# Unmanned camera aircraft

**What and who for**
- A canard delta-wing aircraft with an electric pusher propeller and a steerable camera, flown by radio with autopilot help.
- For survey crews who work from fields without a runway. Three crews want to fly this season, so the first aircraft is due in three months, and changes will follow their flights.

**Flying**
- Camera up to 0.15 kg, 40 × 40 × 58 mm, 12 V, with two M3 threads 30 mm apart in its back.
- View 120° to each side and from the horizon to straight down, at 50°/s.
- 25 minutes aloft; up to 25 m/s.
- Propulsion at 44 V nominal and 2.7 kW, to suit the crews' power equipment.
- 3 g turns at full mass.

**Size and handling**
- Take-off mass 20 kg at most.
- Span 2.7 m at most. With wings off it travels on a 3.2 m van floor.
- Any wing fits any fuselage, for repairs in the field.

**Launch and landing**
- The crews' launch rail pushes with a 10 mm cross bar, at up to 5 g.
- Lands on short grass at 1.2 m/s sink, without harm to camera or propeller.

**Surroundings and safety**
- Stands in full sun at 35 °C and survives a passing shower.
- Controls keep working if the main supply fails.
- The crew can isolate the motor by hand from outside.
- Broadcasts remote identification, as the rules require.

**Making and cost**
- 60 a year.
- Build cost under €12,000 each, with tooling spread over the first 60.
- We have a general prototype and light-aircraft workshop, with outside suppliers for composites, machining, castings, mouldings, sheet metal, woodwork, printing, electronics and finishing.

## Design

## What the limits mean in newtons

I size the structure at the full 20 kg, though my mass budget is 14.5 kg. A 3 g turn then asks 590 N of lift, and a 5 g launch puts 980 N on one bar. Landing at 1.2 m/s brings 14.4 J (½ × 20 × 1.2²). I also take 5 g as the landing case for everything mounted inside, to be confirmed in drop tests.

## Enough wing inside the span

A plain triangular delta has area but no chord at the tip, where roll control works best. I crank the leading edge from 61° to 18.5° of sweep. The root chord is about 1,580 mm and the tip chord 390 mm, on a 2,400 mm span. Wing and body together give about 2.1 m². At a lift coefficient of 0.9, 20 kg stalls near 13 m/s, and the rail's end speed, still to be asked, must exceed that.

Canards move the neutral point forward, so the two main packs lie far forward, under a hatch at the nose. I estimate the balance point 1,333 mm behind the nose tip, to be confirmed on the first aircraft; the neutral point must lie behind it and is still to be worked out.

## Wings that swap

A one-piece wing would save the joints, but damage to one side would then take both out of use. Each wing slides onto a 30 mm and a 16 mm carbon tube, and one M5 set screw locks it on each. With elliptical lift, half of the 590 N acts about 0.4 m outside the fuselage, so the root moment is 120 N m. The main tube, 30 × 28, has a section modulus of 639 mm³ and sees 188 MPa, moderate for carbon.

Beyond the tube about 45 N m remains. Two 8 × 1 carbon strips, 60 mm apart, carry it at 93 MPa. The sleeves of wings and fuselages are bonded in one jig with both tubes in them, which lines them up. The tubes' lock holes, drilled at each trial fit, need a common jig too.

## Skins at sixty a year

Glass sandwich would be lighter and stiffer and would grow less with heat. But each shell holds a mould for a whole cure and needs skilled hours, and there are nine large shells. Injection moulds of this size can't be spread over 60 aircraft. The price aim and the first delivery date decide for vacuum-formed ABS, 0.9 to 1.1 mm thick, over laser-cut plywood frames and carbon tubes. Forming asks for draft, so the fuselage sides lean 1.5° and the halves part near their widest line.

Smaller and more intricate pieces are sintered PA12, which needs no tool and can change after the first flights. Fins, elevons and flaps are bonded from two sections to fit the printer.

ABS grows far more than the carbon beneath it. Between their fixed screws the two spine covers span 1,177 mm, which grows 2.8 mm over 30 K at 80 × 10⁻⁶ per K. Slotted screw holes allow that, but the 3 mm gap closes at 32 K and the main cover's slot is used up at 36 K, so both must be lengthened unless the skins prove cooler in full sun. White paint keeps them cooler.

## A propeller too big for the grass

The bought 22 × 10 inch propeller has a pitch speed of 32 m/s at 7,500 rpm. Lossless, 2.7 kW at that speed is 3.4 N m. The motor gives 3.0 N m continuously and 4.0 at peak, so full power is for launch and climb.

At rest the shaft stands only about 110 mm above the ground, against a blade radius of 280 mm. A fixed propeller would need legs some 170 mm longer. I choose blades that fold aft when the motor stops. The cost is a rule: the motor runs only on the rail or in the air, and the blades must be folded before touchdown. A blade that hits the ground under power can break and injure the crew, so the throttle passes through the autopilot, which locks the motor until it feels a forward push of more than 2 g for 0.1 s. At 5 g the push to 13 m/s lasts 0.27 s, so the motor starts on the rail and not on the grass. That threshold, and how soon the thrust builds up, are to be tested on the crews' rail. So is the room for the blades, which open as the motor starts and reach about 190 mm below the rail's bar.

For landing, the switch that lowers the flaps also tells the autopilot that this is the approach. Barometric height can drift by metres during a flight and knows nothing of a sloping field, so a laser rangefinder looks down through the belly behind the launch hook. On the approach only, the autopilot stops the motor by it in time for the blades to fold before touchdown. Without a reading it stops the motor 10 m higher, by the barometer, to allow for drift and slope; that margin is to be tested too. The switch counts only after a climb past 30 m, so flaps left down from the last landing can't stop the motor at launch. The lock returns with this stop, or when the aircraft has come to rest. The height for the stop is to be tested, and below it a landing can't be broken off. If the crew forgets the switch, the motor may still run at touchdown, so the switch stands on their landing checklist. That leaves the hazard open: the autopilot must also recognise an approach without it.

## Sprung skids

Wheels that cope with grass are large, and they still need legs and springs. A bow behind the balance point and a leaf ahead of it, both 5 mm 7075 aluminium, carry three polyethylene shoes. Both taper with their bending moment. I estimate 25 J for the bow and 19 J for the leaf before yield, each above the 14.4 J case. One side of the bow alone takes only 12.5 J, and must be stronger unless roll is shown to absorb the rest. The turret clears the ground by about 135 mm at rest. Nylon skids under the wing tips touch at about 11° of roll.

The rail's bar enters an aluminium hook under the belly. At 5 g the two packs, 3.04 kg, push back with 149 N, which a printed stop on their tray takes.

## Pointing the camera

A slip ring would give endless pan, but 120° a side doesn't need it. The leads pass through a hollow pan shaft, and the range is ±150°. Tilt runs from 10° up to 90° down. Both axes use direct-drive gimbal motors, with no gear play.

Side wind at 25 m/s (383 Pa) on the fairing's tail, about 0.0047 m² at 95 mm, asks 0.17 N m. The pan motor gives 0.3. The ball turns about its own centre, so a 0.1 N m motor serves for tilt. Four rubber isolators hang the turret from a plywood deck.

## Moving the trailing edge

Each elevon has about 0.075 m² behind its hinge, with a mean chord of 158 mm. At 25 m/s and a hinge-moment coefficient of 0.2 that is 0.9 N m. The servo is rated at 1.0 and stalls at 3. That spares about a tenth on an assumed coefficient; a higher measured moment needs a stronger servo. Flaps need about 0.55 N m from the same type of servo. Both linkages are 1:1, for ±20° and ±15°.

A horn on the elevon would need its servo straight ahead, in the thin outer wing. I put the servo inboard, where the wing is deeper, and drive an 8 mm aluminium tube that is also the hinge pin.

## Power and wiring

Two six-cell 12 Ah packs in series feed the motor through an 80 A fuse and a pull-out key in the spine opening; 2.7 kW draws 61 A. A regulator feeds the controls at 8 V and 10 A, and four stalled servos take 8.8 A. With 1.5 A for the 5 V converter that is 10.3, so regulator and backup switch must be stronger. A separate two-cell pack takes over through diodes.

Motor, servos, gimbal motors, radios and autopilot are bought. The motor controller's fins stand 12 mm out of the belly for cooling. The wing connectors have different pole counts and keys, so left and right can't be crossed.

## Building and opening it

Pads and rangefinder go into the belly first, then the bonded skeleton, sleeves, electronics, nose and intake barrel. Turret, packs, tail and landing gear follow. Each wing is built on its lower skin and closed with the upper one. The propeller goes on last.

The spine covers come off with two screws each. The battery hatch needs three screws and a quarter-turn latch, which is slow for a pack change. Covers under the wing open onto the servos.

## Check against the brief

- **Camera and 44 V:** met: 40 × 40 × 58 mm fits on M3 screws 30 mm apart, at 12 V, and two packs give 44.4 V.
- **2.7 kW:** not shown for launch and climb: 4.0 N m needs 6,450 rpm, and the propeller's load there is to be worked out; for longer, to be tested for heat. The continuous 3.0 N m at 7,500 rpm is 2.36 kW at the shaft, which draws 2.7 kW if motor and controller are 87 % efficient.
- **View:** ±150° and +10° to −90°, met. The motors are rated for 60°/s; to be tested in the airstream.
- **25 minutes:** to be tested. 80 % of 533 Wh allows a mean of 1,020 W.
- **25 m/s:** to be tested.
- **3 g:** tube and strips see 188 and 93 MPa, to be set against their suppliers' strengths; the bonded path is to be load-tested.
- **Mass:** the budget is 14.5 kg, but the ABS and nylon shells may bring it to about 16.6. Both are under 20; to be weighed.
- **Size:** span 2,400 mm; length 2,618 mm, or 2,828 with blades folded. Met.
- **Wing exchange:** to be tested across the first fuselages, with jig-drilled lock holes.
- **5 g launch:** to be tested, above all the bonds round the hook and the motor's start during the push.
- **1.2 m/s landing:** to be tested, together with the motor's stop on the approach. At 20 kg the nose leaf's 19 J are used up at 1.4 m/s if it lands alone, and the 12.5 J of one side of the bow already at 1.1 m/s, so that side must be stronger unless roll helps, and the springs are inspected after a hard landing.
- **Sun:** to be tested, and the weakest point. Wing skins will wave between ribs and lose torsional stiffness. Glass sandwich is the remedy if that proves too much.
- **Shower:** to be tested. The intake bay drains, but the wing roots are unsealed, so steady rain is out.
- **Backup supply:** fitted, to be tested with a stronger switch. **Motor isolation:** met by the key.
- **Remote identification:** module fitted, to be tested.
- **60 a year and first delivery:** nine forming moulds come first, their delivery to be quoted; the build time is to be tested.
- **€12,000:** not costed; quotes are needed. Formed skins, laser-cut plywood and catalogue drives serve it.

design.py (build123d, millimetres) builds the pieces and their assembly, and ends with product, the parts list, where each made piece names the folder of its shop programs. Its other words: bodies: what moves as one, the first standing still; joins: how the copies of a body hold; joints: a tree, each at 0 in the pose drawn; stops: copies that meet at the end of a range; loops: pins that close a linkage; cables: drawn only; order: each copy with the way it comes from, and how far; show: about six seconds of the product at work; yearly: how many are made in a year; spec: the ratings, loads, sizes and flows of such a product; drives: what moves each axis; tools: tool points with their payload; balances: it walks, flies, swims or balances. Part 1 of 5:

FILE: design.py
"""Canard delta camera aircraft with an electric pusher propeller.

x points to the aircraft's left, y aft from the nose tip, z up from the sill (the fuselage's widest line).
Wing pieces are built on the left wing's chord plane, before its dihedral.
"""

import math
from functools import cache

from build123d import *


# ---- General
SPAN = 2400
SILL_HEIGHT = 311.5  # over the nose skid's sole
BOND = 0.12  # glue line
SLIP, RUNNING = 0.3, 0.2  # play in a printed bore, and in one that is drilled after printing
SEAM = 0.08  # a formed half stops this short of its parting
GAP = 0.8  # round hatches and panels
PLY, THIN_PLY, FORMER_PLY, PAD_PLY = 3, 2, 1.5, 6
PRINT_WALL = 0.9
M3_CLEAR, M4_CLEAR, M3_BOARD, TEE_NUT_HOLE, VENT = 3.4, 4.5, 3.2, 5.6, 3
SMA_D, SMA_PITCH, SMA_HOLE, SMA_BARREL, SMA_NUT, ANTENNA_BASE = 6.35, 0.706, 6.5, 14, (8, 2), 4  # SMA panel socket, 1/4-36 UNS

# ---- Fuselage: y, half width, top, bottom, widest line, fullness above and below it
HULL = [
    (0, 12, -46, -70, -58, 2.0, 2.0),
    (100, 46, 7, -90, -46, 2.1, 2.3),
    (190, 70, 49, -97, -30, 2.4, 2.7),
    (270, 86, 76, -100, -9, 2.6, 3.0),
    (330, 95, 92, -101, 0, 2.7, 3.3),
    (500, 105, 121, -103, 0, 2.9, 4.4),
    (630, 105, 135, -104, 0, 3.0, 5.6),
    (850, 105, 142, -105, 0, 3.0, 7.0),
    (1100, 105, 142, -105, 0, 3.0, 7.0),
    (1450, 105, 141, -105, 0, 3.0, 7.0),
    (1790, 105, 131, -105, 0, 3.0, 7.0),
    (1835, 105, 129, -105, 0, 3.0, 7.0),
    (1925, 105, 125, -105, -34, 3.1, 5.4),
    (2100, 102, 106, -104, -34, 2.8, 4.4),
    (2300, 86, 69, -99, -34, 2.4, 3.0),
    (2485, 54, 20, -88, -34, 2.0, 2.0),
]
NOSE_DOME = 22
DRAFT = 1.5
HULL_SKIN, COVER_SKIN = 1.1, 0.9
HATCH_FRONT, NOSE_JOINT, HATCH_REAR, SPINE_SEAM, BARREL_FRONT, BARREL_REAR, TAIL_END = 185, 345, 620, 1095, 1825, 1935, 2485
COVER_LIP, COVER_LIP_RUN = 3, 350  # the main cover stands proud at its front edge
SPINE_GAP, COVER_SLOT = 3, 7  # the two covers grow toward each other when warm, each on a slotted screw
THRUST_Z = -34

PRINTED_SKIN, FLANGE = 1.2, 2.6  # depths of a printed shell's inside, and of its spigots
HATCH_EDGE, HATCH_CORNER, HATCH_SEAT = ((150, 76), (213, 22), (NOSE_JOINT, 0)), 25, 18  # y, z from the side
HATCH_SCREWS = ((HATCH_FRONT + 12, 90), (206, 54), (206, 126))  # y, angle round the nose
HATCH_PEG_Y, HATCH_VENTS, LATCH_Y, LATCH_SQUARE = HATCH_REAR - 14, (233, 275), 498, 6.5
KEEPER_Z, KEEPER_FLAT, KEEPER_RAMP, TONGUE_Y = 99, 24, 10, (750, 980, 1330, 1660)
NOSE_SPIGOT, BARREL_SPIGOT, SADDLE_HALF, SEAM_SCREW = 15, 28, 20, 14
SADDLE_BAND, SADDLE_RIB = 1, (1.6, 8)
LID_Y, LID_SIZE, LID_SCREWS, LID_PAD = 1268, (76, 110), 24, 7
BAY_HALF, BAY_FLOOR, KEY_Y = 64, 52, 1905
SCOOP, SCOOP_ANGLE = (7, 3.5), 38  # length and height of the lip behind the spine opening, and its reach each side of the crown
LOUVRES, LOUVRE, LOUVRE_PITCH, DRAIN, DRAIN_AT = 5, (100, 5), 9, (6, 4), (-46, 1924)
STRAKE_Y, STRAKE_ANGLE, STRAKE_SIZE = 2056, 27, (14, 140, 11)
TAIL_VENT_Y, TAIL_ANTENNAS = 2097, ((2429, 90), (2445, 25), (2275, 16))  # y, angle round the cone

# ---- Inside the fuselage
JOINERS = ((1146, 16, 297, 3), (1566, 30, 457, 7))  # y, tube, x of its lock screws, height over the root's chord
JOINER_END = 20  # beyond the lock screw
SLEEVE = 2  # a sleeve is this much wider than its tube
PIN_SOCKET_LEAN = 1.2  # degrees, as the fuselage's side at the canard
CANARD_ROD_Y, CANARD_ROD_HALF, CANARD_PIN_Y, CANARD_LOCK_X, CANARD_LOCK_SEAT, CANARD_LOCK_HOLE, ROD_D = 585, 300, 700, 150, 12.5, 3.2, 10
ON_SLEEVE = (SLEEVE + PLY) / 2 + 0.1  # from a tube to the middle of the frame that carries its sleeve
FRAME_Y = (530, CANARD_ROD_Y + ROD_D / 2 + ON_SLEEVE, 810, *(y + d / 2 + ON_SLEEVE for y, d, _, _ in JOINERS), 1787)
FRAME_WIDTH, FRAME_CROWN, TAIL_FRAME_WIDTH, TRAY_Z, TRAY_WIDTH = 19, 11, 15, -70, 150
TAIL_FRAME_Y, LEAD_Y, LEAD_HOLE, WING_PIN_Y, WING_PIN_FLOAT = 2180, 1680, 24, 1880, 1.2
LONGERON, LONGERON_WALL, KEEL_X, LONGERON_Y = 8, 0.5, 32, (FRAME_Y[0] - PLY / 2, TAIL_FRAME_Y - PLY / 2 - BOND)  # four square tubes, two at the sill and two on the floor
DOUBLER_Y, DOUBLER_Z, SLEEVE_HALF = (JOINERS[0][0] - 26, JOINERS[1][0] + 36), (-52, -LONGERON / 2 - 0.2), 105
STRINGER, STRINGER_Z = 8, DOUBLER_Z[0] - 1  # halves the flat of the belly's side, so that it stays smooth when warm
SEAM_STRIP = 20  # behind the seams of the tail cone
BATTERY_TRAY, BATTERY_Z, CAMERA_TRAY, AVIONICS_TRAY = (286, 361), -8, (586, 862), (1150, 1790)
PACK, PACK_Y, STRAP, STRAP_PITCH = (72, 185, 58), 400, (20, 1.5), 100
PACK_FRAME_Y, PACK_FRAME_BAR, PACK_FRAME_RIM = 363, 22, 12
STOP, STOP_WALL, STOP_PEG, STOP_PEG_X, PACK_ROOM = (120, 12, 22), 1.5, 6, 40, 200
PACK_PAD, STOP_PAD = 2, 10  # foam between the two packs, which lets their cells swell, and on the stops, which takes packs of 180 to 190
PACKS_WIDTH = 2 * PACK[0] + PACK_PAD
PITOT_AT = (250, 135)  # y, angle round the nose: ahead of the turret's wake
SWITCH, SWITCH_AT = (30, 20, 14), (-88, 450)  # for the backup pack, under the forward hatch
BOARD, BOARD_HOLES, BOARD_Y, BOARD_POST, BOARD_PEG = (70, 46, 1.6), (60, 36), 1470, 6, 6
MODULES = {  # length along y, width, height; x, y on the tray
    "Fuse holder": ((60, 24, 20), (50, 680)),
    "Backup pack": ((90, 34, 20), (-55, 660)),
    "Gimbal controller": ((36, 40, 12), (0, 640)),
    "Camera regulator": ((44, 26, 12), (22, 750)),
    "Video radio": ((60, 40, 16), (-22, 750)),
    "Airspeed sensor": ((26, 20, 12), (-20, 845)),
    "Identity module": ((36, 28, 10), (22, 1215)),
    "Autopilot": ((84, 46, 24), (0, 1340)),
    "Left wing connector": ((30, 18, 12), (11, 1615)),
    "Right wing connector": ((30, 24, 12), (-14, 1615)),
    "Control receiver": ((46, 26, 12), (-40, 1730)),
    "Telemetry radio": ((54, 28, 12), (-6, 1730)),
    "Power module": ((62, 36, 18), (40, 1730)),
}
CONTROLLER, CONTROLLER_Y, CONTROLLER_OUT, CONTROLLER_EAR = (90, 52, 30), 1880, 12, (10, 2)  # its fins stand this far out of the belly, in the airstream
RANGEFINDER, RANGEFINDER_Y, RANGEFINDER_EYE = (30, 28, 14), 1256, 20  # it stands on the belly's floor and looks down through a hole
BOARD_SOCKETS = {"supply": (28, 0), "backup": (-28, 0), "autopilot": (0, -17), "left": (11, 17), "right": (-11, 17)}

# ---- Skids on springs: a bow behind the balance point and a leaf ahead of it, which keep the turret off the ground through their stroke
LEAF, LEAF_R = 5, 25
BOW_Y, BOW = 1554, (52, (60, 68, 62), (44, 39, 0), (68, 22, -62), (24, 30, 0))  # one half: first width, then length, last width and following bend of each run
NOSE_LEAF_Y, NOSE_LEAF = 746, (16, (130, 90, 60), (82, 49, 0), (104, 21, -60), (36, 20, 0))  # y is the middle of its first run
BOW_SCREWS, NOSE_LEAF_SCREWS = [(x, y) for x in (-48, 48) for y in (-20, 20)], ((0, -54), (-16, 50), (16, 50))
BOW_PAD_X, BOW_PAD_FRONT, LEAF_BAR_Y = (KEEL_X + LONGERON / 2 + BOND, 57), BOW_Y - 36, 680
SKID, SKID_SCREWS, SKID_HOLE, SKID_PILOT = 20, (-6, 6), 4, (2.8, 10.5)
SKID_OUTLINE = ((-26, 0), (32, 0), (32, -5), (14, -12), (-26, -12), (-50, 5), (-46, 10))
HOOK_Y, HOOK, HOOK_FOOT, HOOK_SCREWS = 1198, 8, 8, ((0, -28), (0, 28))
HOOK_OUTLINE = ((-36, 0), (36, 0), (36, -HOOK_FOOT), (20, -HOOK_FOOT), (20, -31), (-10, -31), (-22, -HOOK_FOOT), (-36, -HOOK_FOOT))
HOOK_SLOT, HOOK_SLOT_Z = 10.5, -20  # open aft, for the 10 mm bar of a launch rail's carriage
TAIL_SKID_Y, TAIL_SKID = 2435, (14, 80, 12)
TIP_SKID_AT, TIP_SKID, TIP_SKID_WALL = (1177, 1860), (10, 96, 30), 3  # under each tip block, where it meets the ground before the winglet does

# ---- Wing
SKIN_ROOT, ROOT_X, TIP_X, WING_Z, DIHEDRAL = 80, 106.6, 1183, -34, 2
LE_CRANK, LE_SWEEP, LE_BLEND = (513, 1456), (61, 18.5), 70
TE_CRANK, TE_SWEEP, TE_BLEND = (590, 2155), (-22, -7.5), 60
TE_ROOT, TE_ROOT_BLEND = 215, 25  # inboard of this the trailing edge runs square
ROOT_HALF, TIP_HALF, TE_HALF = 48, 18, 1.1  # half thicknesses
FOIL_NOSE, FOIL_TAIL = 0.07, 2.8  # wing section
WING_SKIN = 0.9
ROUTER_R = 3  # inside corners of routed skins
RIB_X, MAIN_SPAR_Y, ROOT_RIB_END, TIP_BLOCK = (110, 279, 470, 702, 942), 1745, 2230, 10
RIB_PLY, REAR_SPAR = (PLY, PLY, PLY, THIN_PLY, THIN_PLY), THIN_PLY
FORMER_X, FORMER_ENDS = (195, 375, 547, 625, 782, 862, 1018, 1095), (1925, 1925, 1765, 1845)  # light ribs between them; the outer four reach the elevon spar
SPAR_CAP, NOSE_LAP, RIB_BAR, FORMER_BAR = (8, 1), 9, 5, 4
LEAD_X, LEAD_RUN_Y, LEAD_WAY = 155, MAIN_SPAR_Y + 60, 14  # the servo leads pass aft through the main spar, and outboard behind it
PANEL_X, PANEL_Y, PANEL_GAP, PANEL_LAP, PANEL_WEB_Y = 285, (1618, 2060), 1, 9, 2054
PANEL_SPAN = (ROOT_X, PANEL_X - PANEL_GAP / 2), (PANEL_Y[0] + PANEL_GAP / 2, PANEL_Y[1] - PANEL_GAP / 2)
WING_VENTS, NOSE_VENT, FLAP_VENTS = ((378, 2068), (600, 2028)), (174, 868), ((304, 2152), (595, 2103))
WINGLET_SCREWS = (1770, 1885)

# ---- Control surfaces: hinge line, rear spar ahead of it, pin, lug eye, slot, lugs along the hinge, the one lug that locates it endwise,
# horn along the hinge, servo ahead of it, lever, travel, x at which its two sections meet
ELEVON = dict(line=((707, 1968), (1181, 1935)), spar=21, pin=8, eye=13, slot=18, lugs=(30, 165, 305, 445), located=305, horn=-109, reach=70, lever=15, travel=20, joint=944)
FLAP = dict(line=((239, 2134), (703, 2036)), spar=17, pin=3, eye=8, slot=13, lugs=(25, 250, 448), located=250, horn=156, reach=98, lever=-30, travel=15, joint=445)
SKIN_LAP, LUG_WIDTH, LUG_NECK = 6.5, 8, 5
LUG_FLOAT, KNUCKLE = 2, 3.7  # end play each side of the other lugs, and the land beside each slot
TUBE_SPAN, TUBE_WALL, TUBE_PIN, WIRE_SPAN = (ELEVON["horn"] - 21.5, 472), 1, 12, (6, 463.5)
TUBE_BEARING = ELEVON["pin"] + 0.05  # reamed in the servo's frame, where it takes the pushrod's force
WIRE_HEAD, WIRE_KEEPER, WIRE_KEEPER_SEAT = (5, 1.5), WIRE_SPAN[1] + 1.7, 10  # the flap's wire is headed, and a screw across the bore keeps its head on a shoulder
CROSS_PIN, CROSS_PIN_LENGTH, CROSS_PIN_TOP, CROSS_PIN_SEAT = 3, 24, 10, 2.95  # the seat is reamed in the elevon for a press fit
PIN_CHAMFER, LEAD_IN, FUNNEL = 0.5, 0.8, 2.5  # on the ends of tube and wire, on bores, and inside the hollow surfaces
POCKET, WELL_DEPTH = (34, 48), 7
HORN, HORN_HUB, HORN_BORE, HORN_TOP, FLAP_HORN, FLAP_HORN_ROOT = 8, 15, ELEVON["pin"] + 0.1, 27, 3, (6, 30, -4)
ARM_FACE, LINK_WIDTH, LINK_NECK = HORN / 2, 5.2, 7
SERVO, SERVO_TOP, SERVO_TABS, SERVO_SHAFT, SERVO_HOLES = (20, 40, 36), -9, (-18, -15.5), 10, (10, 48)  # standard servo
SERVO_GROMMET, SERVO_GROMMET_Z, LEAD_NOTCH = (3.6, 3), SERVO_TOP - SERVO[2] + 5, (4.2, 7)  # the notches in post and rib pass grommet and lead
SERVO_POST = (ARM_FACE + SERVO_TABS[0] - 8, ARM_FACE + SERVO_TABS[0])  # its faces along the hinge
STUB_AT, STUB_TAIL = (8, -18), (4, 10)  # the stub antenna from the flap servo's arm, and the crimp of its coax
SERVICE, SERVICE_AT = (80, 74), (27, -10)  # opening under each servo

# ---- Canards, fins, winglets: leading point, trailing point (y, along the span) and half thickness, at root and tip
CANARD_Z, CANARD_CAP, FIN_CAP, WINGLET_CAP = -12, 10, 12, 8  # caps: depths of the rounded edges
CANARD = (((386, 90), (766, 90), 17), ((562, 429), (768, 429), 10))
FIN_X = 224
FIN = (((2146, -25), (2432, -25), 11), ((2458, 326), (2606, 302), 7))
FIN_FILLET = (((1990, 19), (2240, 4), 7), ((2150, 23), (2230, 23), 3))
FIN_SLIT, FIN_SLIT_AT, FIN_SLIT_SLOPE, FIN_VENT = (30, 1.5), (2568, 276), -12, (2400, -8)
FIN_SCREW_Y, FIN_ROD_Y, FIN_ROD, FIN_ROD_FOOT, FIN_ROD_LEAN = 2262, 2204, 200, -8, 42
FIN_BLOCK, FIN_BLOCK_END, FIN_WEBS, FIN_WEB = (212, 235), 2276, (2150, 2184, 2216), 4
FIN_STUD, FIN_STUD_POST, FIN_STUD_FLANGE, FIN_STUD_SHANK = (2395, 22), (9, 20), (14, 2), (5, 5)
WINGLET = (((1678, -4), (2077, -4), 8.5), ((1836, 250), (2086, 216), 6))

# ---- Propeller drive
PROP_Y, PROP_D, PROP_PITCH, PROP_HUB = 2584, 559, 254, (36, 16)
BLADE = ((46, 16, 11), (70, 38, 7.5), (110, 48, 5.5), (160, 45, 4.2), (210, 36, 3), (255, 25, 2), (280, 11, 1))  # radius, chord, thickness
PIVOT_R, PIVOT_D, PIVOT_HEAD, BLADE_EYE, FORK = 36, 5, (8.5, 3.5), (12, 10), 20  # each blade swings on a bolt in a fork of the hub
FOLD_RANGE = (-3, 95)  # aft, so that a stopped blade trails clear of the ground
MOTOR_D, MOTOR_LENGTH, MOTOR_PCD, MOUNT_PCD, MOUNT, BULKHEAD = 63, 68, 44, 84, 5, 6
DRIVER_D, DRIVER_FLANGE, DRIVER_NECK, DRIVER_LENGTH, STUD_D, STUD_LENGTH, DRIVE_PIN_R = 62, 10, 34, 28, 10, 33, 12
DRIVER_GROOVES, DRIVER_GROOVE, DRIVER_PILOT, DRIVE_PIN, STUD_PITCH, STUD_THREAD = (3, 7), 1.5, (10, 6), (3, 7), 1.5, 19
DRIVER_WINDOWS = (46, 10)  # pitch circle and diameter of the lightening holes
STUD_TAP, STUD_TAP_DEPTH, STUD_DRILLED = (4, 0.7), 10, 12  # for the spinner's screw
PROP_WASHER, PROP_NUT = (20, 10.5, 2), (16, 8.4, 11.4)  # ISO 7089 and ISO 7040
SPINNER_D, SPINNER_WALL, SPINNER_SEAT, SPINNER_MOUTH = 52, 1.2, 21, 24
RING_SCREW_R, RING_SEAT = 43, 6  # two screws hold the tail ring, so that it comes off for the motor's
DRIVER_Y = PROP_Y - PROP_HUB[1] / 2 - DRIVER_LENGTH
MOTOR_Y = DRIVER_Y - MOTOR_LENGTH

# ---- Turret, from the ball's centre
TURRET_Y, TURRET_Z, TURRET_HOLE = 430, -158, 118
PAN_RANGE, TILT_RANGE, TILT_POSE = 150, (-10, 90), 25  # tilt counts downward from level
BALL_R, BALL_HALF, BALL_WALL, BALL_FACE, BALL_SPLIT, WINDOW_D = 70, 45, 1.6, -66, 28, 38
YOKE_R, YOKE_TAIL, YOKE_TAIL_R, YOKE_WALL, YOKE_SHOULDER, YOKE_LIP, DRUM_R, DRUM_TOP = 73, 120, 52, 1.8, 47, 35, 57, 86
YOKE_SCREWS, YOKE_VENT = ((95, 20), (102, -4), (85, -25)), (-39, -25)
GIMBAL_D, GIMBAL_LENGTH, GIMBAL_BORE, GIMBAL_PCD, TILT_ROTOR_X = 40, 24, 8, 20, 30
PAN_D = 56  # the pan motor holds the yoke against the airstream
BEARING = (25, 37, 7)  # 6805
CAMERA, CAMERA_PLATE_Y, CAMERA_SCREW_Z, BALL_SCREW_Z = (40, 58, 40), 18, 15, 48
HUB_D, HUB_PCD, HUB, HUB_PILOT, HUB_BORE, TURRET_PLATE_D, ISOLATOR_PCD, ISOLATOR = 76, 64, 3, 30, 10, 100, 84, (10, 15)
HUB_WINDOWS = (51, 18)  # pitch circle and diameter of the lightening holes
ISOLATOR_THREAD = 4  # depth of the blind thread in each end
PAN_STOP_R, PAN_STOP_ANGLE, PAN_POST, TILT_STOP_R, TILT_STOP = 44, 19, (6, 25), 32, 5  # stops 2 degrees beyond each range
PLATE = 2
PLATE_Z = DRUM_TOP + HUB + GIMBAL_LENGTH
DECK_Z, DECK_FRONT = TURRET_Z + PLATE_Z + PLATE + ISOLATOR[1], 380

# ---- Pieces longer than the printer's room lie across it, turned by these angles, or are bonded from two sections
PRINT_POSE = {"hatch": (46, 0, 0), "winglet": (16, -3, -9), "panel": (-38, 0, 0), "fin root": (43, 0, 0)}
FIN_JOINT, FIN_SPIGOTS, SPIGOT, JOINT_WALL = 72, (2249, 2370), (10, 7, 6), 1.2  # seams in fins, elevons and flaps
FIN_SPIGOT_FLOAT = 0.5  # the front spigot places the fin, and the rear one stands in a slot along the chord


# ======== Lines of the airframe


def tan(degrees):
    return math.tan(math.radians(degrees))


def steps(first, last, count):
    return [first + (last - first) * k / count for k in range(count + 1)]


def spline(points):
    return Edge.make_spline([Vector(p) for p in points], parameters=list(range(len(points))))


def loop(*runs):
    """A closed outline of splines, joined by straight lines where their ends lie apart."""
    edges = []
    for run, following in zip(runs, (*runs[1:], runs[0])):
        edges.append(spline(run))
        if (Vector(run[-1]) - Vector(following[0])).length > 1e-6:
            edges.append(Edge.make_line(run[-1], following[0]))
    return Wire(edges)


def faired(rows, at):
    """The row at a station, on curves that pass through the given rows and never overshoot them."""
    rates = [[(v - u) / (b[0] - a[0]) for u, v in zip(a, b)] for a, b in zip(rows, rows[1:])]
    k = max([0, *(i for i, row in enumerate(rows[:-1]) if row[0] <= at)])
    slope = lambda i: [2 * p * q / (p + q) if p * q > 0 else 0 for p, q in zip(rates[max(i - 1, 0)], rates[min(i, len(rates) - 1)])]
    h = rows[k + 1][0] - rows[k][0]
    t = (at - rows[k][0]) / h
    return [(1 + 2 * t) * (1 - t) ** 2 * a + t * (1 - t) ** 2 * h * p + t * t * (3 - 2 * t) * b + t * t * (t - 1) * h * q
            for a, b, p, q in zip(rows[k], rows[k + 1], slope(k), slope(k + 1))][1:]


hull_row = cache(lambda y: faired(HULL, y))


def hull_surface(y, angle, side=1, lip=0):
    """A point on the upper (1) or lower (-1) half; the angle runs from the left edge (0) to the right (180)."""
    half, top, bottom, mid, *fullness = hull_row(y)
    dome = math.sqrt(1 - max(1 - y / NOSE_DOME, 0) ** 2)
    high = (top + lip * max(1 - (y - SPINE_SEAM) / COVER_LIP_RUN, 0) ** 2 if side > 0 else bottom) - mid
    n, c, s = fullness[side < 0], math.cos(math.radians(angle)), math.sin(math.radians(angle))
    r = (abs(c) ** n + abs(s) ** n) ** (-1 / n)
    return Vector((half - tan(DRAFT) * abs(high) * r * s) * r * c * dome, y, mid + high * r * s * dome)


def hull_normal(y, angle, side=1, lip=0):
    around = hull_surface(y, angle + 0.05, side, lip) - hull_surface(y, angle - 0.05, side, lip)
    along = hull_surface(y + 0.02, angle, side, lip) - hull_surface(y - 0.02, angle, side, lip)
    return along.cross(around).normalized() * side


def hull_point(y, angle, side=1, inset=0, lip=0):
    """The same point on a surface that lies inset under the skin's outside."""
    point, n = hull_surface(y, angle, side, lip), hull_normal(y, angle, side, lip)
    across = Vector(n.X, 0, n.Z if 0 < angle < 180 else 0)
    return point - across * (inset / across.length ** 2)


def hull_seat(y, angle=90, side=1, inset=0, lip=0):
    """A place on the fuselage, z pointing out of it."""
    n = hull_normal(y, angle, side, lip)
    return Location(Plane(hull_surface(y, angle, side, lip) - n * inset, x_dir=Vector(0, 1, 0).cross(n), z_dir=n))


def hull_at(y, inset, before):
    """The first point, from the keel up the left side, of which a test no longer holds."""
    low, high = -90, 90
    for _ in range(20):
        angle = (low + high) / 2
        point = hull_point(y, abs(angle), 1 if angle > 0 else -1, inset)
        low, high = (angle, high) if before(point) else (low, angle)
    return point


def side_x(y, z, half, inset):
    """How far out a strip may lie that reaches half its width above and below z."""
    return min(hull_at(y, inset, lambda p: p.Z < z + edge).X for edge in (-half, half))


def longeron_x(y):
    return side_x(y, 0, LONGERON / 2, SEAT + 0.03)


def stringer_x(y):
    return side_x(y, STRINGER_Z, FORMER_PLY / 2, SEAT)


def keel_z(y):
    return hull_at(y, SEAT + 0.03, lambda p: p.X < KEEL_X + LONGERON / 2).Z


def hull_arch(y, side, inset=0, lip=0):
    return [hull_point(y, angle, side, inset, lip) for angle in steps(0, 180, 24)]


def hull_ring(y, inset=0):
    upper = hull_arch(y, 1, inset)
    return loop(upper, [upper[-1], *hull_arch(y, -1, inset)[-2:0:-1], upper[0]])


def stations(front, rear, pitch=40):
    return steps(front, rear, max(round((rear - front) / pitch), 4))


def hull_body(front, rear, inset=0, pitch=20):
    """The solid fuselage between two stations."""
    if front > 0:
        return Solid.make_loft([hull_ring(y, inset) for y in stations(front, rear, pitch)])
    return Solid.make_loft([hull_ring(math.hypot(s, NOSE_DOME) - NOSE_DOME, inset) for s in steps(2, math.sqrt(rear * (rear + 2 * NOSE_DOME)), 32)])


def hull_shell(front, rear, side, outer=0, inner=HULL_SKIN, lip=0, rim=SEAM, pitch=40):
    """One half of the fuselage's skin, or of a band under it."""
    def arch(y, inset):
        first, *rest, last = hull_arch(y, side, inset, lip)
        return [first + (0, 0, side * rim), *rest, last + (0, 0, side * rim)]
    return Solid.make_loft([loop(arch(y, outer), arch(y, inner)[::-1]) for y in stations(front, rear, pitch)])


def bend(distance, blend):
    """A ramp that starts at 0, rounded over the blend."""
    return blend * math.log1p(math.exp(distance / blend))


def leading_edge(x):
    inner, outer = map(tan, LE_SWEEP)
    return LE_CRANK[1] + outer * (x - LE_CRANK[0]) - (inner - outer) * bend(LE_CRANK[0] - x, LE_BLEND)


def trailing_edge(x):
    inner, outer = map(tan, TE_SWEEP)
    return TE_CRANK[1] + outer * (x - TE_CRANK[0]) - (inner - outer) * bend(TE_CRANK[0] - x, TE_BLEND) + inner * bend(TE_ROOT - x, TE_ROOT_BLEND)


def foil(t, half, tail=TE_HALF):
    """Half the thickness at the share t of the chord."""
    return tail * t + half * math.sqrt(1 - math.exp(-t / FOIL_NOSE)) * (1 - t ** FOIL_TAIL)


def chord_shares(last=1.0, count=28):
    return [last * (1 - math.cos(math.radians(angle))) / (1 - math.cos(math.radians(150))) for angle in steps(0, 150, count)]


def wing_surface(x, t):
    half = TIP_HALF + (ROOT_HALF - TIP_HALF) * ((SPAN / 2 - x) / (SPAN / 2 - ROOT_X)) ** 1.3
    return Vector(x, leading_edge(x) + t * (trailing_edge(x) - leading_edge(x)), foil(t, half))


def wing_normal(x, t):
    return (wing_surface(x + 0.1, t) - wing_surface(x - 0.1, t)).cross(wing_surface(x, t + 1e-7) - wing_surface(x, t)).normalized()


def wing_point(x, t, inset=0):
    n = wing_normal(x, t)
    across = Vector(0, n.Y, n.Z if t else 0)
    return wing_surface(x, t) - across * (inset / across.length ** 2)


def share(x, y):
    return (y - leading_edge(x)) / (trailing_edge(x) - leading_edge(x))


def wing_half(x, y, inset=0):
    """Height of the upper surface, or of one inset under it, aft of the nose."""
    return wing_surface(x, share(x, y)).Z - inset / wing_normal(x, share(x, y)).Z


def wing_seat(x, y, side=1, inset=0):
    """A place on the upper (1) or lower (-1) skin, z pointing out of it."""
    n = wing_normal(x, share(x, y))
    point = wing_surface(x, share(x, y)) - n * inset
    n = Vector(n.X, n.Y, side * n.Z)
    return Location(Plane((point.X, point.Y, side * point.Z), x_dir=Vector(0, 1, 0).cross(n), z_dir=n))


def wing_shell(side):
    """The untrimmed upper (1) or lower (-1) skin."""
    def run(x, inset):
        return [(p.X, p.Y, side * max(p.Z, SEAM)) for p in (wing_point(x, t, inset) for t in chord_shares())]
    return Solid.make_loft([loop(run(x, 0), run(x, WING_SKIN)[::-1]) for x in steps(SKIN_ROOT, TIP_X, 36)])


def wing_slab(xs, ys, top, bottom, frame=Location()):
    """A block, square in a frame on the chord plane, between two of the wing's surfaces. top, bottom: (side, inset)."""
    def run(x, side, inset):
        spots = [(frame * Pos(x, y)).position for y in steps(*ys, 6)]
        return [(x, y, side * wing_half(p.X, p.Y, inset)) for y, p in zip(steps(*ys, 6), spots)]
    return Solid.make_loft([loop(run(x, *top), run(x, *bottom)[::-1]) for x in steps(*xs, 4)])


def blade_section(plane, front, rear, half, inset=0, tail=1.2):
    """The outline of a canard, fin or winglet between two points of its middle plane."""
    front, chord = Vector(front), Vector(rear) - Vector(front)
    last = 1 - (inset + 0.8 - tail) * 1.2 / (FOIL_TAIL * half) if inset else 1
    side = []
    for t in chord_shares(last, 16):
        slope = Vector(foil(t, half, tail) - foil(t + 1e-7, half, tail), 1e-7 * chord.length).normalized()
        side.append((t * chord.length - inset * slope.X, foil(t, half, tail) - inset * slope.Y * bool(t)))
    outline = [*side[:0:-1], *((s, -h) for s, h in side)]
    return loop([plane.from_local_coords(front + chord.normalized() * s + (0, 0, h)) for s, h in outline])


def blade_at(blade, part):
    """Leading point, trailing point and half thickness at a share of the way from root to tip."""
    root, tip = blade
    return [*(Vector(a) + (Vector(b) - Vector(a)) * part for a, b in zip(root[:2], tip[:2])), root[2] + (tip[2] - root[2]) * part]


def blade_cap(plane, blade, end, depth):
    """The rounded edge at a blade's root (0) or tip (1)."""
    sections = []
    for angle in steps(0, 80, 5):
        rise, fall = math.sin(math.radians(angle)), math.cos(math.radians(angle))
        front, rear, half = blade_at(blade, end + (2 * end - 1) * rise * depth / (blade[1][0][1] - blade[0][0][1]))
        corner = (rear - front).normalized() * depth * (1 - fall)
        sections.append(blade_section(plane, front + corner, rear - corner, half * fall, tail=1.2 * (0.5 + fall / 2)))
    return Solid.make_loft(sections)


def blade_body(plane, blade):
    return Solid.make_loft([blade_section(plane, *blade_at(blade, end)) for end in (0, 1)], ruled=True)


def blade_room(plane, blade, caps):
    """The hollow of a blade, which runs on into its rounded edges. caps: their depths at root and tip."""
    def in_cap(end):
        front, rear, half = blade_at(blade, end + (2 * end - 1) * 0.7 * caps[end] / (blade[1][0][1] - blade[0][0][1]))
        return [blade_section(plane, front + (rear - front) * 0.05, front + (rear - front) * 0.8, 0.45 * half, tail=0.6)] * (caps[end] > 0)

    walls = [blade_section(plane, *blade_at(blade, part), PRINT_WALL) for part in (0.004, 0.999)]
    return Solid.make_loft([*in_cap(0), *walls, *in_cap(1)], ruled=True)


def root_edge(y):
    """The wing's root follows the tail cone inward."""
    return ROOT_X + hull_row(y)[0] - hull_row(BARREL_REAR - 20)[0]


# ======== Places


def opposite(place, about="x"):
    """The same place on the other side of the aircraft, for a piece that is symmetric about its own x = 0 or z = 0."""
    plane, flip = Plane(place), lambda v: Vector(-v.X, v.Y, v.Z)
    way = -1 if about == "x" else 1
    return Location(Plane(flip(plane.origin), x_dir=flip(plane.x_dir) * way, z_dir=flip(plane.z_dir) * -way))


def both(*places, about="x"):
    """The left places, then the right ones."""
    return [*places, *(opposite(place, about) for place in places)]


def square(pcd, at=Location()):
    """Four places on a pitch circle, on its diagonals."""
    return [at * Rot(0, 0, 45 + 90 * k) * Pos(pcd / 2, 0) for k in range(4)]


def between_screws(pcd, at=Location()):
    return square(pcd, at * Rot(0, 0, 45))


def hinge(surface, along=0):
    """A place on a hinge line: x along it, y aft."""
    (x0, y0), (x1, y1) = surface["line"]
    return Pos(x0, y0) * Rot(0, 0, math.degrees(math.atan2(y1 - y0, x1 - x0))) * Pos(along, 0)


def hinge_y(surface, x, ahead=0):
    (x0, y0), (x1, y1) = surface["line"]
    slope = (y1 - y0) / (x1 - x0)
    return y0 + slope * (x - x0) - ahead * math.hypot(1, slope)


def linkage(surface):
    return hinge(surface, surface["horn"])


def servo_place(surface):
    """In the linkage's frame: the outer face of the servo's arm, z along its shaft."""
    return Pos(ARM_FACE, -surface["reach"]) * ALONG_X


def servo_holes():
    return [Pos(x, y - SERVO_SHAFT) for x in (-SERVO_HOLES[0] / 2, SERVO_HOLES[0] / 2) for y in (-SERVO_HOLES[1] / 2, SERVO_HOLES[1] / 2)]


def service_place(surface):
    return Pos(SERVICE_AT[0], SERVICE_AT[1] - surface["reach"])


def service_seats(surface):
    """In the linkage's frame: the four screws of a service cover."""
    spots = [(linkage(surface) * service_place(surface) * Pos(i * (SERVICE[0] / 2 - 5), k * (SERVICE[1] / 2 - 5))).position for i in (-1, 1) for k in (-1, 1)]
    return [linkage(surface).inverse() * wing_seat(p.X, p.Y, -1) for p in spots]


def pocket_at(surface):
    """The pocket lies over the elevon's horn, and over the flap servo's arm."""
    p = (linkage(surface) * Pos(ARM_FACE, 5 - surface["reach"] * (surface is FLAP))).position
    return p.X, p.Y


def stub_seat(inset=0):
    p = (linkage(FLAP) * Pos(STUB_AT[0], STUB_AT[1] - FLAP["reach"])).position
    return wing_seat(p.X, p.Y, inset=inset)


def keeper_seat():
    """Under the flap's outer end, z pointing down."""
    return hinge(FLAP, WIRE_KEEPER) * Pos(0, 0, -WIRE_KEEPER_SEAT) * Rot(180, 0, 0)


def joiner_z(rise, x):
    """The joiners run level, so they sink in a wing that has dihedral."""
    return rise - (x - ROOT_X) * tan(DIHEDRAL)


def lock_places():
    return [Pos(x, y, WING_Z + rise) for y, _, x, rise in JOINERS]


def fin_seat():
    return wing_seat(FIN_X, FIN_SCREW_Y, -1)


def fin_insert():
    return fin_seat() * Pos(0, 0, -2 * wing_half(FIN_X, FIN_SCREW_Y) - 0.6)


def hatch_seats():
    return [hull_seat(*at) for at in HATCH_SCREWS]


def cover_seats():
    """Two screws of the forward cover, then two of the main cover."""
    return [hull_seat(HATCH_REAR + SEAM_SCREW), hull_seat(SPINE_SEAM - SEAM_SCREW), hull_seat(SPINE_SEAM + SEAM_SCREW, lip=COVER_LIP), hull_seat(BARREL_FRONT - SEAM_SCREW)]


def belly_seat(y):
    """A place under the belly, y pointing aft and z down."""
    return hull_seat(y, 90, -1)


def gear_places():
    """Four screws of the bow, three of the nose leaf, two of the launch hook."""
    return [belly_seat(y) * Pos(*spot) for y, spots in ((BOW_Y, BOW_SCREWS), (NOSE_LEAF_Y, NOSE_LEAF_SCREWS), (HOOK_Y, HOOK_SCREWS)) for spot in spots]


def controller_seats():
    return [belly_seat(CONTROLLER_Y) * Pos(0, y) for y in sides((CONTROLLER[0] + CONTROLLER_EAR[0]) / 2)]


def stop_places():
    """The faces of the two pack stops, y pointing away from the packs."""
    return [Pos(0, PACK_Y) * Rot(0, 0, turn) * Pos(0, PACK_ROOM / 2) for turn in (180, 0)]


def stop_pegs():
    return [Pos(x, STOP[1] / 2) for x in sides(STOP_PEG_X)]


def pivot_places():
    """On the propeller's hub, x pointing along each blade."""
    return [Rot(0, 0, turn) * Pos(PIVOT_R, 0) for turn in (0, 180)]


def bend_centre(length, angle):
    return Pos(length, 0, LEAF + LEAF_R if angle > 0 else -LEAF_R)


def leaf_frames(leaf):
    """Where each straight run of a spring starts, x along it. The first lies on z = 0, and a positive bend rises."""
    frames = [Location()]
    for length, _, angle in leaf[1:-1]:
        frames.append(frames[-1] * bend_centre(length, angle) * Rot(0, -angle, 0) * bend_centre(0, angle).inverse())
    return frames


def leaf_foot(leaf):
    """The middle of the last run, on the face that carries the skid."""
    return leaf_frames(leaf)[-1] * Pos(leaf[-1][0] / 2, 0, LEAF)


def skid_seats():
    """Left, right and nose skid, y pointing aft and z down."""
    return [*both(belly_seat(BOW_Y) * leaf_foot(BOW))[::-1], belly_seat(NOSE_LEAF_Y) * NOSE_LEAF_START * leaf_foot(NOSE_LEAF) * Rot(0, 0, -90)]


def ring_places():
    return [Pos(x, 0) for x in sides(RING_SCREW_R)]


def board_places():
    return [Pos(i * BOARD_HOLES[0] / 2, k * BOARD_HOLES[1] / 2) for i in (-1, 1) for k in (-1, 1)]


ALONG_X, ALONG_Y, ACROSS_Y = Rot(0, 90, 0), Rot(-90, 0, 0), Rot(90, 0, 0)
AIRCRAFT = Pos(0, 0, SILL_HEIGHT)
WING = AIRCRAFT * Pos(ROOT_X, 0, WING_Z) * Rot(0, -DIHEDRAL, 0) * Pos(-ROOT_X, 0, 0)
TURRET = AIRCRAFT * Pos(0, TURRET_Y, TURRET_Z)
BALL = TURRET * Rot(TILT_POSE, 0, 0)
CANARD_PLANE = Plane((0, 0, CANARD_Z), x_dir=(0, 1, 0), z_dir=(0, 0, -1))
FIN_PLANE = Plane.YZ.offset(FIN_X)
WINGLET_PLANE = Plane.YZ.offset(SPAN / 2 - WINGLET[0][2] + 0.5)
FIN_ROD_PLACE = Pos(FIN_X, FIN_ROD_Y, 0) * Rot(-FIN_ROD_LEAN, 0, 0)
FIN_STUD_PLACE = Pos(FIN_X - 5.5, *FIN_STUD) * Rot(0, -90, 0)
LID_SEAT = hull_seat(LID_Y, lip=COVER_LIP)
LATCH_SEAT, TAIL_SEAT, HATCH_PEG = hull_seat(LATCH_Y), hull_seat(BARREL_REAR + SEAM_SCREW), Pos(hull_surface(HATCH_PEG_Y, 90))
PITOT_SEAT = hull_seat(*PITOT_AT, side=-1)
CAM_DEPTH = -(LATCH_SEAT.inverse() * Pos(0, FRAME_Y[0] + PLY / 2, KEEPER_Z)).position.Z + 0.02
BELLY_Z, SEAT, COVER_SEAT, INSIDE = hull_row(BOW_Y)[2], HULL_SKIN + BOND, COVER_SKIN + BOND, WING_SKIN + BOND
TRAY_TOP, PACK_Z, PAD_TOP = TRAY_Z + THIN_PLY, BATTERY_Z + PLY, SEAT + PAD_PLY
BOW_PAD_TOP = PAD_TOP + 0.2  # the floor begins to rise under these pads
LONGERON_X, DOUBLER_X = longeron_x(FRAME_Y[2]), hull_row(BOW_Y)[0] - SEAT - 0.05  # outer faces at the sill
NOSE_LEAF_START = Rot(0, 0, 90) * Pos(-NOSE_LEAF[1][0] / 2, 0)
HANGING = Location(Plane((0, 0, 0), x_dir=(0, 1, 0), z_dir=(-1, 0, 0)))  # a side view under a seat of the belly


# ======== Features of the piece that is being built

ON_BASE = (Align.CENTER, Align.CENTER, Align.MIN)
HERE = [Location()]
CUT, KEEP = Mode.SUBTRACT, Mode.INTERSECT


def rounds(places, d, low, high, mode=Mode.ADD):
    """Bosses or pins along z of each place."""
    with Locations(*(place * Pos(0, 0, low) for place in places)):
        Cylinder(d / 2, high - low, align=ON_BASE, mode=mode)


def holes(places, d, low, high):
    rounds(places, d, low, high, CUT)


def lead_ins(places, d, depth):
    """Cones at 45 degrees, round holes that run from each place against its z."""
    with Locations(*(place * Pos(0, 0, -depth) for place in places)):
        Cone(d / 2, d / 2 + depth, depth, align=ON_BASE, mode=CUT)


def block(xs, ys, zs, mode=Mode.ADD, at=Location()):
    with Locations(at * Pos(xs[0], ys[0], zs[0])):
        Box(xs[1] - xs[0], ys[1] - ys[0], zs[1] - zs[0], align=Align.MIN, mode=mode)


def sides(half):
    return -half, half


def turned(*profile):
    """A solid of revolution about z from its (radius, z) corners."""
    with BuildPart() as part:
        with BuildSketch(Plane.XZ):
            Polygon(*profile, align=None)
        revolve(axis=Axis.Z)
    return part.part


def plate(sketch, thickness=PLY):
    with BuildPart() as part:
        extrude(sketch, thickness / 2, dir=(0, 0, 1), both=True)
    return part.part


def windows(edges, height):
    """Lightening slots between the given edges of a web, whose half height is a function of the place."""
    for start, end in zip(edges[::2], edges[1::2]):
        count = math.ceil((end - start) / 150)
        for a, b in zip(steps(start, end, count), steps(start, end, count)[1:]) if count > 0 else ():
            high = min(2 * (min(height(a + 7), height(b - 7)) - 8), b - a - 15)
            if high > 9:
                with Locations(((a + b) / 2, 0)):
                    SlotOverall(b - a - 14, high, mode=CUT)


def truss(edges, height, bar):
    """Triangular windows between the given edges of a web, which leave bars of this width. Its half height is a function of the place."""
    for start, end in zip(edges[::2], edges[1::2]):
        count = max(round((end - start) / (2 * height((start + end) / 2))), 1)
        nodes = [Vector(s, (-1) ** k * (height(s) - bar / 2)) for k, s in enumerate(steps(start, end, count))]
        nodes = [Vector(start, -nodes[0].Y), *nodes, Vector(end, -nodes[-1].Y)]
        for a, b, c in zip(nodes, nodes[1:], nodes[2:]) if end > start else ():
            lengths = (b - c).length, (c - a).length, (a - b).length
            centre, r = (a * lengths[0] + b * lengths[1] + c * lengths[2]) / sum(lengths), (b - a).cross(c - a).length / sum(lengths)
            if r > bar / 2 + 3:
                window = Face(Wire.make_polygon([centre + (corner - centre) * (1 - bar / 2 / r) for corner in (a, b, c)]))
                add(window.fillet_2d(2, window.vertices()), mode=CUT)


def mirrored(left):
    with BuildPart() as part:
        add(left)
        mirror(about=Plane.YZ, mode=Mode.REPLACE)
    return part.part


def bonded_section(whole, spigots, keep):
    """What lies below or above the plane of the spigots. The lower section carries them, and powder comes out through them."""
    d, bore, length = SPIGOT
    with BuildPart() as part:
        add(whole)
        split(bisect_by=Plane(spigots[0]), keep=keep)
        if keep == Keep.BOTTOM:
            rounds(spigots, d, -JOINT_WALL / 2, length)
        holes(spigots, bore if keep == Keep.BOTTOM else d + SLIP, -2 * JOINT_WALL, length)
    return part.part


def posed(shape, name):
    with BuildPart() as part:
        add(shape.moved(Rot(*PRINT_POSE[name])))
    return part.part


# ======== Fuselage


def hatch_zone(grow):
    """What the forward hatch takes of the fuselage, seen from the side."""
    with BuildPart() as zone:
        with BuildSketch(Plane.YZ) as side:
            Polygon(*HATCH_EDGE, (HATCH_REAR, 0), (HATCH_REAR, 200), (HATCH_EDGE[0][0], 200), align=None)
            offset(amount=grow, kind=Kind.INTERSECTION)
            fillet(side.vertices().sort_by_distance((*HATCH_EDGE[1], 0))[0], HATCH_CORNER + grow)
        extrude(amount=120, both=True)
    return zone.part


def make_nose():
    end, front = NOSE_JOINT + NOSE_SPIGOT, HATCH_EDGE[0][0] - 20
    with BuildPart() as seat:  # of the hatch
        add(hatch_zone(GAP / 2))
        add(hull_body(front, end + 10, COVER_SEAT), mode=CUT)
    with BuildPart() as rebate:  # leaves a spigot for the belly shell
        block(sides(130), (NOSE_JOINT, end + 5), sides(210))
        add(hull_body(front, end + 10, SEAT), mode=CUT)
    with BuildPart() as room:
        add(hull_body(NOSE_DOME + 2, NOSE_JOINT - 8, PRINTED_SKIN))
        add(hatch_zone(6), mode=CUT)
    with BuildPart() as throat:
        add(hull_body(front, end + 10, FLANGE))
        rounds(hatch_seats(), 9, -11, 5, CUT)
    with BuildPart() as nose:
        add(hull_body(0, end))
        for cut in (rebate.part, seat.part, room.part, throat.part, hatch_zone(-HATCH_SEAT)):
            add(cut, mode=CUT)
        holes(hatch_seats(), 4, -10, 2)
        holes([PITOT_SEAT], 4 + SLIP, -4, 2)
    return nose.part

@cache
def forward_hatch():
    front = HATCH_FRONT - 15
    with BuildPart() as room:
        add(hull_body(front - 5, HATCH_REAR + 10, COVER_SKIN))
        rounds([LATCH_SEAT], 48, -4, 5, CUT)
    with BuildPart() as hatch:
        add(hull_body(front, HATCH_REAR + 5))
        add(room.part, mode=CUT)
        add(hatch_zone(-GAP / 2), mode=KEEP)
        holes([LATCH_SEAT], 43, -0.5, 5)
        holes([LATCH_SEAT], 16.4, -8, 0)
        holes(hatch_seats(), M3_CLEAR, -4, 2)
        holes([HATCH_PEG], 4 + SLIP, -8, 5)
        holes([hull_seat(y) for y in HATCH_VENTS], VENT, -4, 2)
    return hatch.part


def make_forward_hatch():
    return posed(forward_hatch(), "hatch")


def belly_holes():
    """Places and diameters of the belly shell's drilled holes."""
    flank = [(CANARD_ROD_Y, CANARD_Z, ROD_D + SLEEVE + 0.2), (CANARD_PIN_Y, CANARD_Z, 5.3), (LEAD_Y, WING_Z, LEAD_HOLE),
             *((y, WING_Z + rise, d + SLEEVE + 0.2) for y, d, _, rise in JOINERS)]
    return [*((place, d) for y, z, d in flank for place in both(Pos(hull_row(y)[0], y, z) * ALONG_X)),
            *((place, M4_CLEAR) for place in gear_places()), (belly_seat(RANGEFINDER_Y), RANGEFINDER_EYE)]


def make_belly_shell():
    with BuildPart() as shell:
        add(hull_shell(NOSE_JOINT + BOND, BARREL_FRONT - BOND, -1))
        holes([Pos(0, TURRET_Y, TURRET_Z)], TURRET_HOLE, 0, 110)
        for place, d in belly_holes():
            holes([place], d, -8, 2)
    return shell.part


def cover_slot(seat):
    with BuildSketch() as slot:
        with Locations((0, seat.position.Y)):
            SlotOverall(COVER_SLOT, M3_CLEAR, rotation=90)
    return slot.sketch


def make_forward_cover():
    with BuildPart() as cover:
        add(hull_shell(HATCH_REAR + GAP / 2, SPINE_SEAM - SPINE_GAP / 2, 1, inner=COVER_SKIN, rim=2 * SEAM))
        holes(cover_seats()[:1], M3_CLEAR, -4, 2)
        extrude(cover_slot(cover_seats()[1]), 160, mode=CUT)
    return cover.part


def lid_outline(grow):
    with BuildSketch() as oval:
        with Locations((0, LID_Y)):
            SlotOverall(LID_SIZE[1] + 2 * grow, LID_SIZE[0] + 2 * grow, rotation=90)
    return oval.sketch


def lid_oval(grow):
    with BuildPart() as oval:
        extrude(lid_outline(grow), 160)
    return oval.part


def make_main_cover():
    with BuildPart() as cover:
        add(hull_shell(SPINE_SEAM + SPINE_GAP / 2, BARREL_FRONT - GAP / 2, 1, inner=COVER_SKIN, lip=COVER_LIP, rim=2 * SEAM))
        holes(cover_seats()[3:], M3_CLEAR, -4, 2)
        extrude(cover_slot(cover_seats()[2]), 160, mode=CUT)
        add(lid_oval(0), mode=CUT)
    return cover.part


def make_satellite_lid():
    ends = LID_Y - 80, LID_Y + 80
    with BuildPart() as rebate:
        add(hull_shell(ends[0] - 5, ends[1] + 5, 1, -2, COVER_SEAT, COVER_LIP))
        add(lid_oval(-0.3), mode=CUT)
    with BuildPart() as lid:
        add(hull_shell(*ends, 1, 0, COVER_SEAT + 1, COVER_LIP))
        add(lid_oval(6), mode=KEEP)
        add(rebate.part, mode=CUT)
        rounds([LID_SEAT], LID_SCREWS + 12, -LID_PAD, -1.5)
        holes(square(LID_SCREWS, LID_SEAT), 2.9, -10, 2)
        holes(square(LID_SCREWS, LID_SEAT), 5, -2.8, 2)
    return lid.part


def saddle(y, seats, pegs=()):
    """The ribbed arch on which two covers meet, standing on the longerons.."""
    inner, (thick, deep) = LONGERON_X - LONGERON, SADDLE_RIB
    with BuildPart() as arch:
        add(hull_shell(y - SADDLE_HALF, y + SADDLE_HALF, 1, COVER_SEAT, COVER_SEAT + SADDLE_BAND))
        add(hull_shell(y - thick / 2, y + thick / 2, 1, COVER_SEAT + SADDLE_BAND / 2, COVER_SEAT + SADDLE_BAND + deep))
        for turn in (0, 180):
            foot = Pos(0, y) * Rot(0, 0, turn)
            block((inner - 2, LONGERON_X - 1), sides(15), (-LONGERON / 2, LONGERON / 2 + 3), at=foot)
            block((inner - BOND, LONGERON_X + 2), sides(30), (-10, LONGERON / 2 + BOND), CUT, foot)
        rounds(seats, 9, -11, -COVER_SKIN - 0.02)
        holes(seats, 4, -10, 0)
        for peg in pegs:
            rounds([peg], 9, -12, -1.5)
            holes([peg], 4 + SLIP, -10, 0)
    return arch.part


def make_front_saddle():
    return saddle(HATCH_REAR, cover_seats()[:1], [HATCH_PEG])


def make_rear_saddle():
    return saddle(SPINE_SEAM, cover_seats()[1:3])


def make_cover_tongue():
    """Bonded inside a cover's edge."""
    low, high = (hull_point(SPINE_SEAM, angle, 1, COVER_SEAT) for angle in (2.5, 8))
    face = LONGERON_X - LONGERON - SLIP
    with BuildPart() as tongue:
        with BuildSketch(Plane.XZ):
            Polygon((face, low.Z), (low.X, low.Z), (high.X, high.Z), (high.X - 1.5, high.Z), (low.X - 2.5, low.Z + 2.5), (face - 2.5, low.Z + 2.5), (face - 2.5, -5), (face - 1.5, -5), (face, -1), align=None)
        extrude(amount=10, both=True)
    return tongue.part


def scoop_section(y):
    """A crescent on the crown, which runs out into the skin at both ends."""
    shares = steps(-1, 1, 12)
    outer = [hull_point(y, 90 + SCOOP_ANGLE * t, 1, 0.3 - (SCOOP[1] + 0.3) * (1 - t ** 4)) for t in shares]
    return loop(outer, [hull_point(y, 90 - SCOOP_ANGLE * t, 1, PRINT_WALL) for t in shares])


def make_intake_barrel():
    front, rear = BARREL_FRONT - BARREL_SPIGOT, BARREL_REAR + BARREL_SPIGOT
    seats, pins = [cover_seats()[3], TAIL_SEAT], both(Pos(hull_row(WING_PIN_Y)[0], WING_PIN_Y, WING_Z + JOINERS[0][3]) * ALONG_X)
    with BuildPart() as ways:  # longerons and keels pass through the spigots and lie on the skin
        block(sides(140), (front - 20, rear + 20), sides(LONGERON / 2 + SLIP))
        for x in sides(KEEL_X):
            block(sides(LONGERON / 2 + SLIP), (front - 20, rear + 20), (-170, TRAY_Z), at=Pos(x, 0))
    with BuildPart() as spigots:
        add(hull_body(front - 10, rear + 10, SEAT, 10))
        add(ways.part, mode=CUT)
    with BuildPart() as rebate:
        block(sides(130), (front - 5, BARREL_FRONT), sides(160))
        block(sides(130), (BARREL_REAR, rear + 5), sides(160))
        add(spigots.part, mode=CUT)
    with BuildPart() as rims:
        for y in (BARREL_FRONT, BARREL_REAR):
            block(sides(130), (y - 6, y + 6), sides(160))
        add(ways.part, mode=CUT)
    with BuildPart() as room:
        add(hull_body(BARREL_FRONT - 1, BARREL_REAR + 1, PRINTED_SKIN, 10))
        add(rims.part, mode=CUT)
        block(sides(BAY_HALF + 12), (front, rear), (BAY_FLOOR, 160), CUT)
        rounds(pins, 18, -18, 5, CUT)
    with BuildPart() as throat:
        add(hull_body(front - 10, rear + 10, FLANGE, 10))
        rounds(seats, 9, -11, 2, CUT)
        rounds(pins, 18, -18, 5, CUT)
    with BuildPart() as barrel:
        add(hull_body(front, rear, pitch=10))
        for cut in (rebate.part, room.part, throat.part):
            add(cut, mode=CUT)
        add(Solid.make_loft([scoop_section(y) for y in (BARREL_REAR - SCOOP[0] - 0.5, BARREL_REAR)]))
        block(sides(BAY_HALF), (BARREL_FRONT - 0.5, BARREL_REAR - SCOOP[0]), (BAY_FLOOR, 160), CUT)
        rounds(seats[:1], 9, -2, -COVER_SKIN - 0.02)
        holes(seats, 4, -10, 2)
        rounds(controller_seats(), 9, -9, -PRINT_WALL)  # the motor controller hangs in a window between the keels
        block(sides(CONTROLLER[1] / 2 + SLIP), sides(CONTROLLER[0] / 2 + SLIP), (-10, 2), CUT, belly_seat(CONTROLLER_Y))
        holes(controller_seats(), 4, -10, 2)
        holes([Pos(*DRAIN_AT, BELLY_Z)], DRAIN[0] + SLIP, -2, 5)
        with BuildSketch(*(Plane(pin * Pos(0, 0, 5)) for pin in pins)):  # the wing's pin floats fore and aft
            SlotCenterToCenter(2 * WING_PIN_FLOAT, 8 + SLIP, rotation=90)
        extrude(amount=-25, mode=CUT)
    return barrel.part


def make_bay_liner():
    front, rear, drain = BARREL_FRONT - 1, BARREL_REAR + 1, [Pos(*DRAIN_AT, BAY_FLOOR)]
    with BuildPart() as liner:  # a closed tub, which rain leaves by the drain
        block(sides(BAY_HALF + 0.5 + PRINT_WALL), (front - PRINT_WALL, rear + PRINT_WALL), (BAY_FLOOR - 2, 160))
        block(sides(BAY_HALF + 0.5), (front, rear), (BAY_FLOOR, 170), CUT)
        add(hull_body(BARREL_FRONT - BARREL_SPIGOT - 10, BARREL_REAR + BARREL_SPIGOT + 10, FLANGE + BOND, 10), mode=KEEP)
        holes([Pos(0, KEY_Y, BAY_FLOOR)], 16.4, -5, 5)
        rounds(drain, DRAIN[0] + 3, -9, -1)
        holes(drain, DRAIN[0] + SLIP, -9, -2)
        holes(drain, DRAIN[1], -2, 1)
        for k in range(LOUVRES):  # ram air for the motor passes the rear wall and climbs over these vanes, which turn rain back
            sill = Pos(0, rear, BAY_FLOOR + 8 + k * LOUVRE_PITCH)
            block(sides(LOUVRE[0] / 2), (-1, 2), (0, LOUVRE[1]), CUT, sill)
            block(sides(LOUVRE[0] / 2 + 2), (0.3, 9), (-1.2, -0.3), at=sill * Rot(45, 0, 0))
    return liner.part


def tail_holes():
    """Places and diameters of the upper half's drilled holes."""
    return [(TAIL_SEAT, M3_CLEAR), (hull_seat(TAIL_VENT_Y), VENT), *((hull_seat(*at), SMA_HOLE) for at in TAIL_ANTENNAS)]


def make_upper_tail_cone():
    with BuildPart() as half:
        add(hull_shell(BARREL_REAR + GAP / 2, TAIL_END, 1, pitch=20))
        for place, d in tail_holes():
            holes([place], d, -4, 2)
    return half.part


def make_lower_tail_cone():
    with BuildPart() as half:
        add(hull_shell(BARREL_REAR + GAP / 2, TAIL_END, -1, pitch=20))
    return half.part
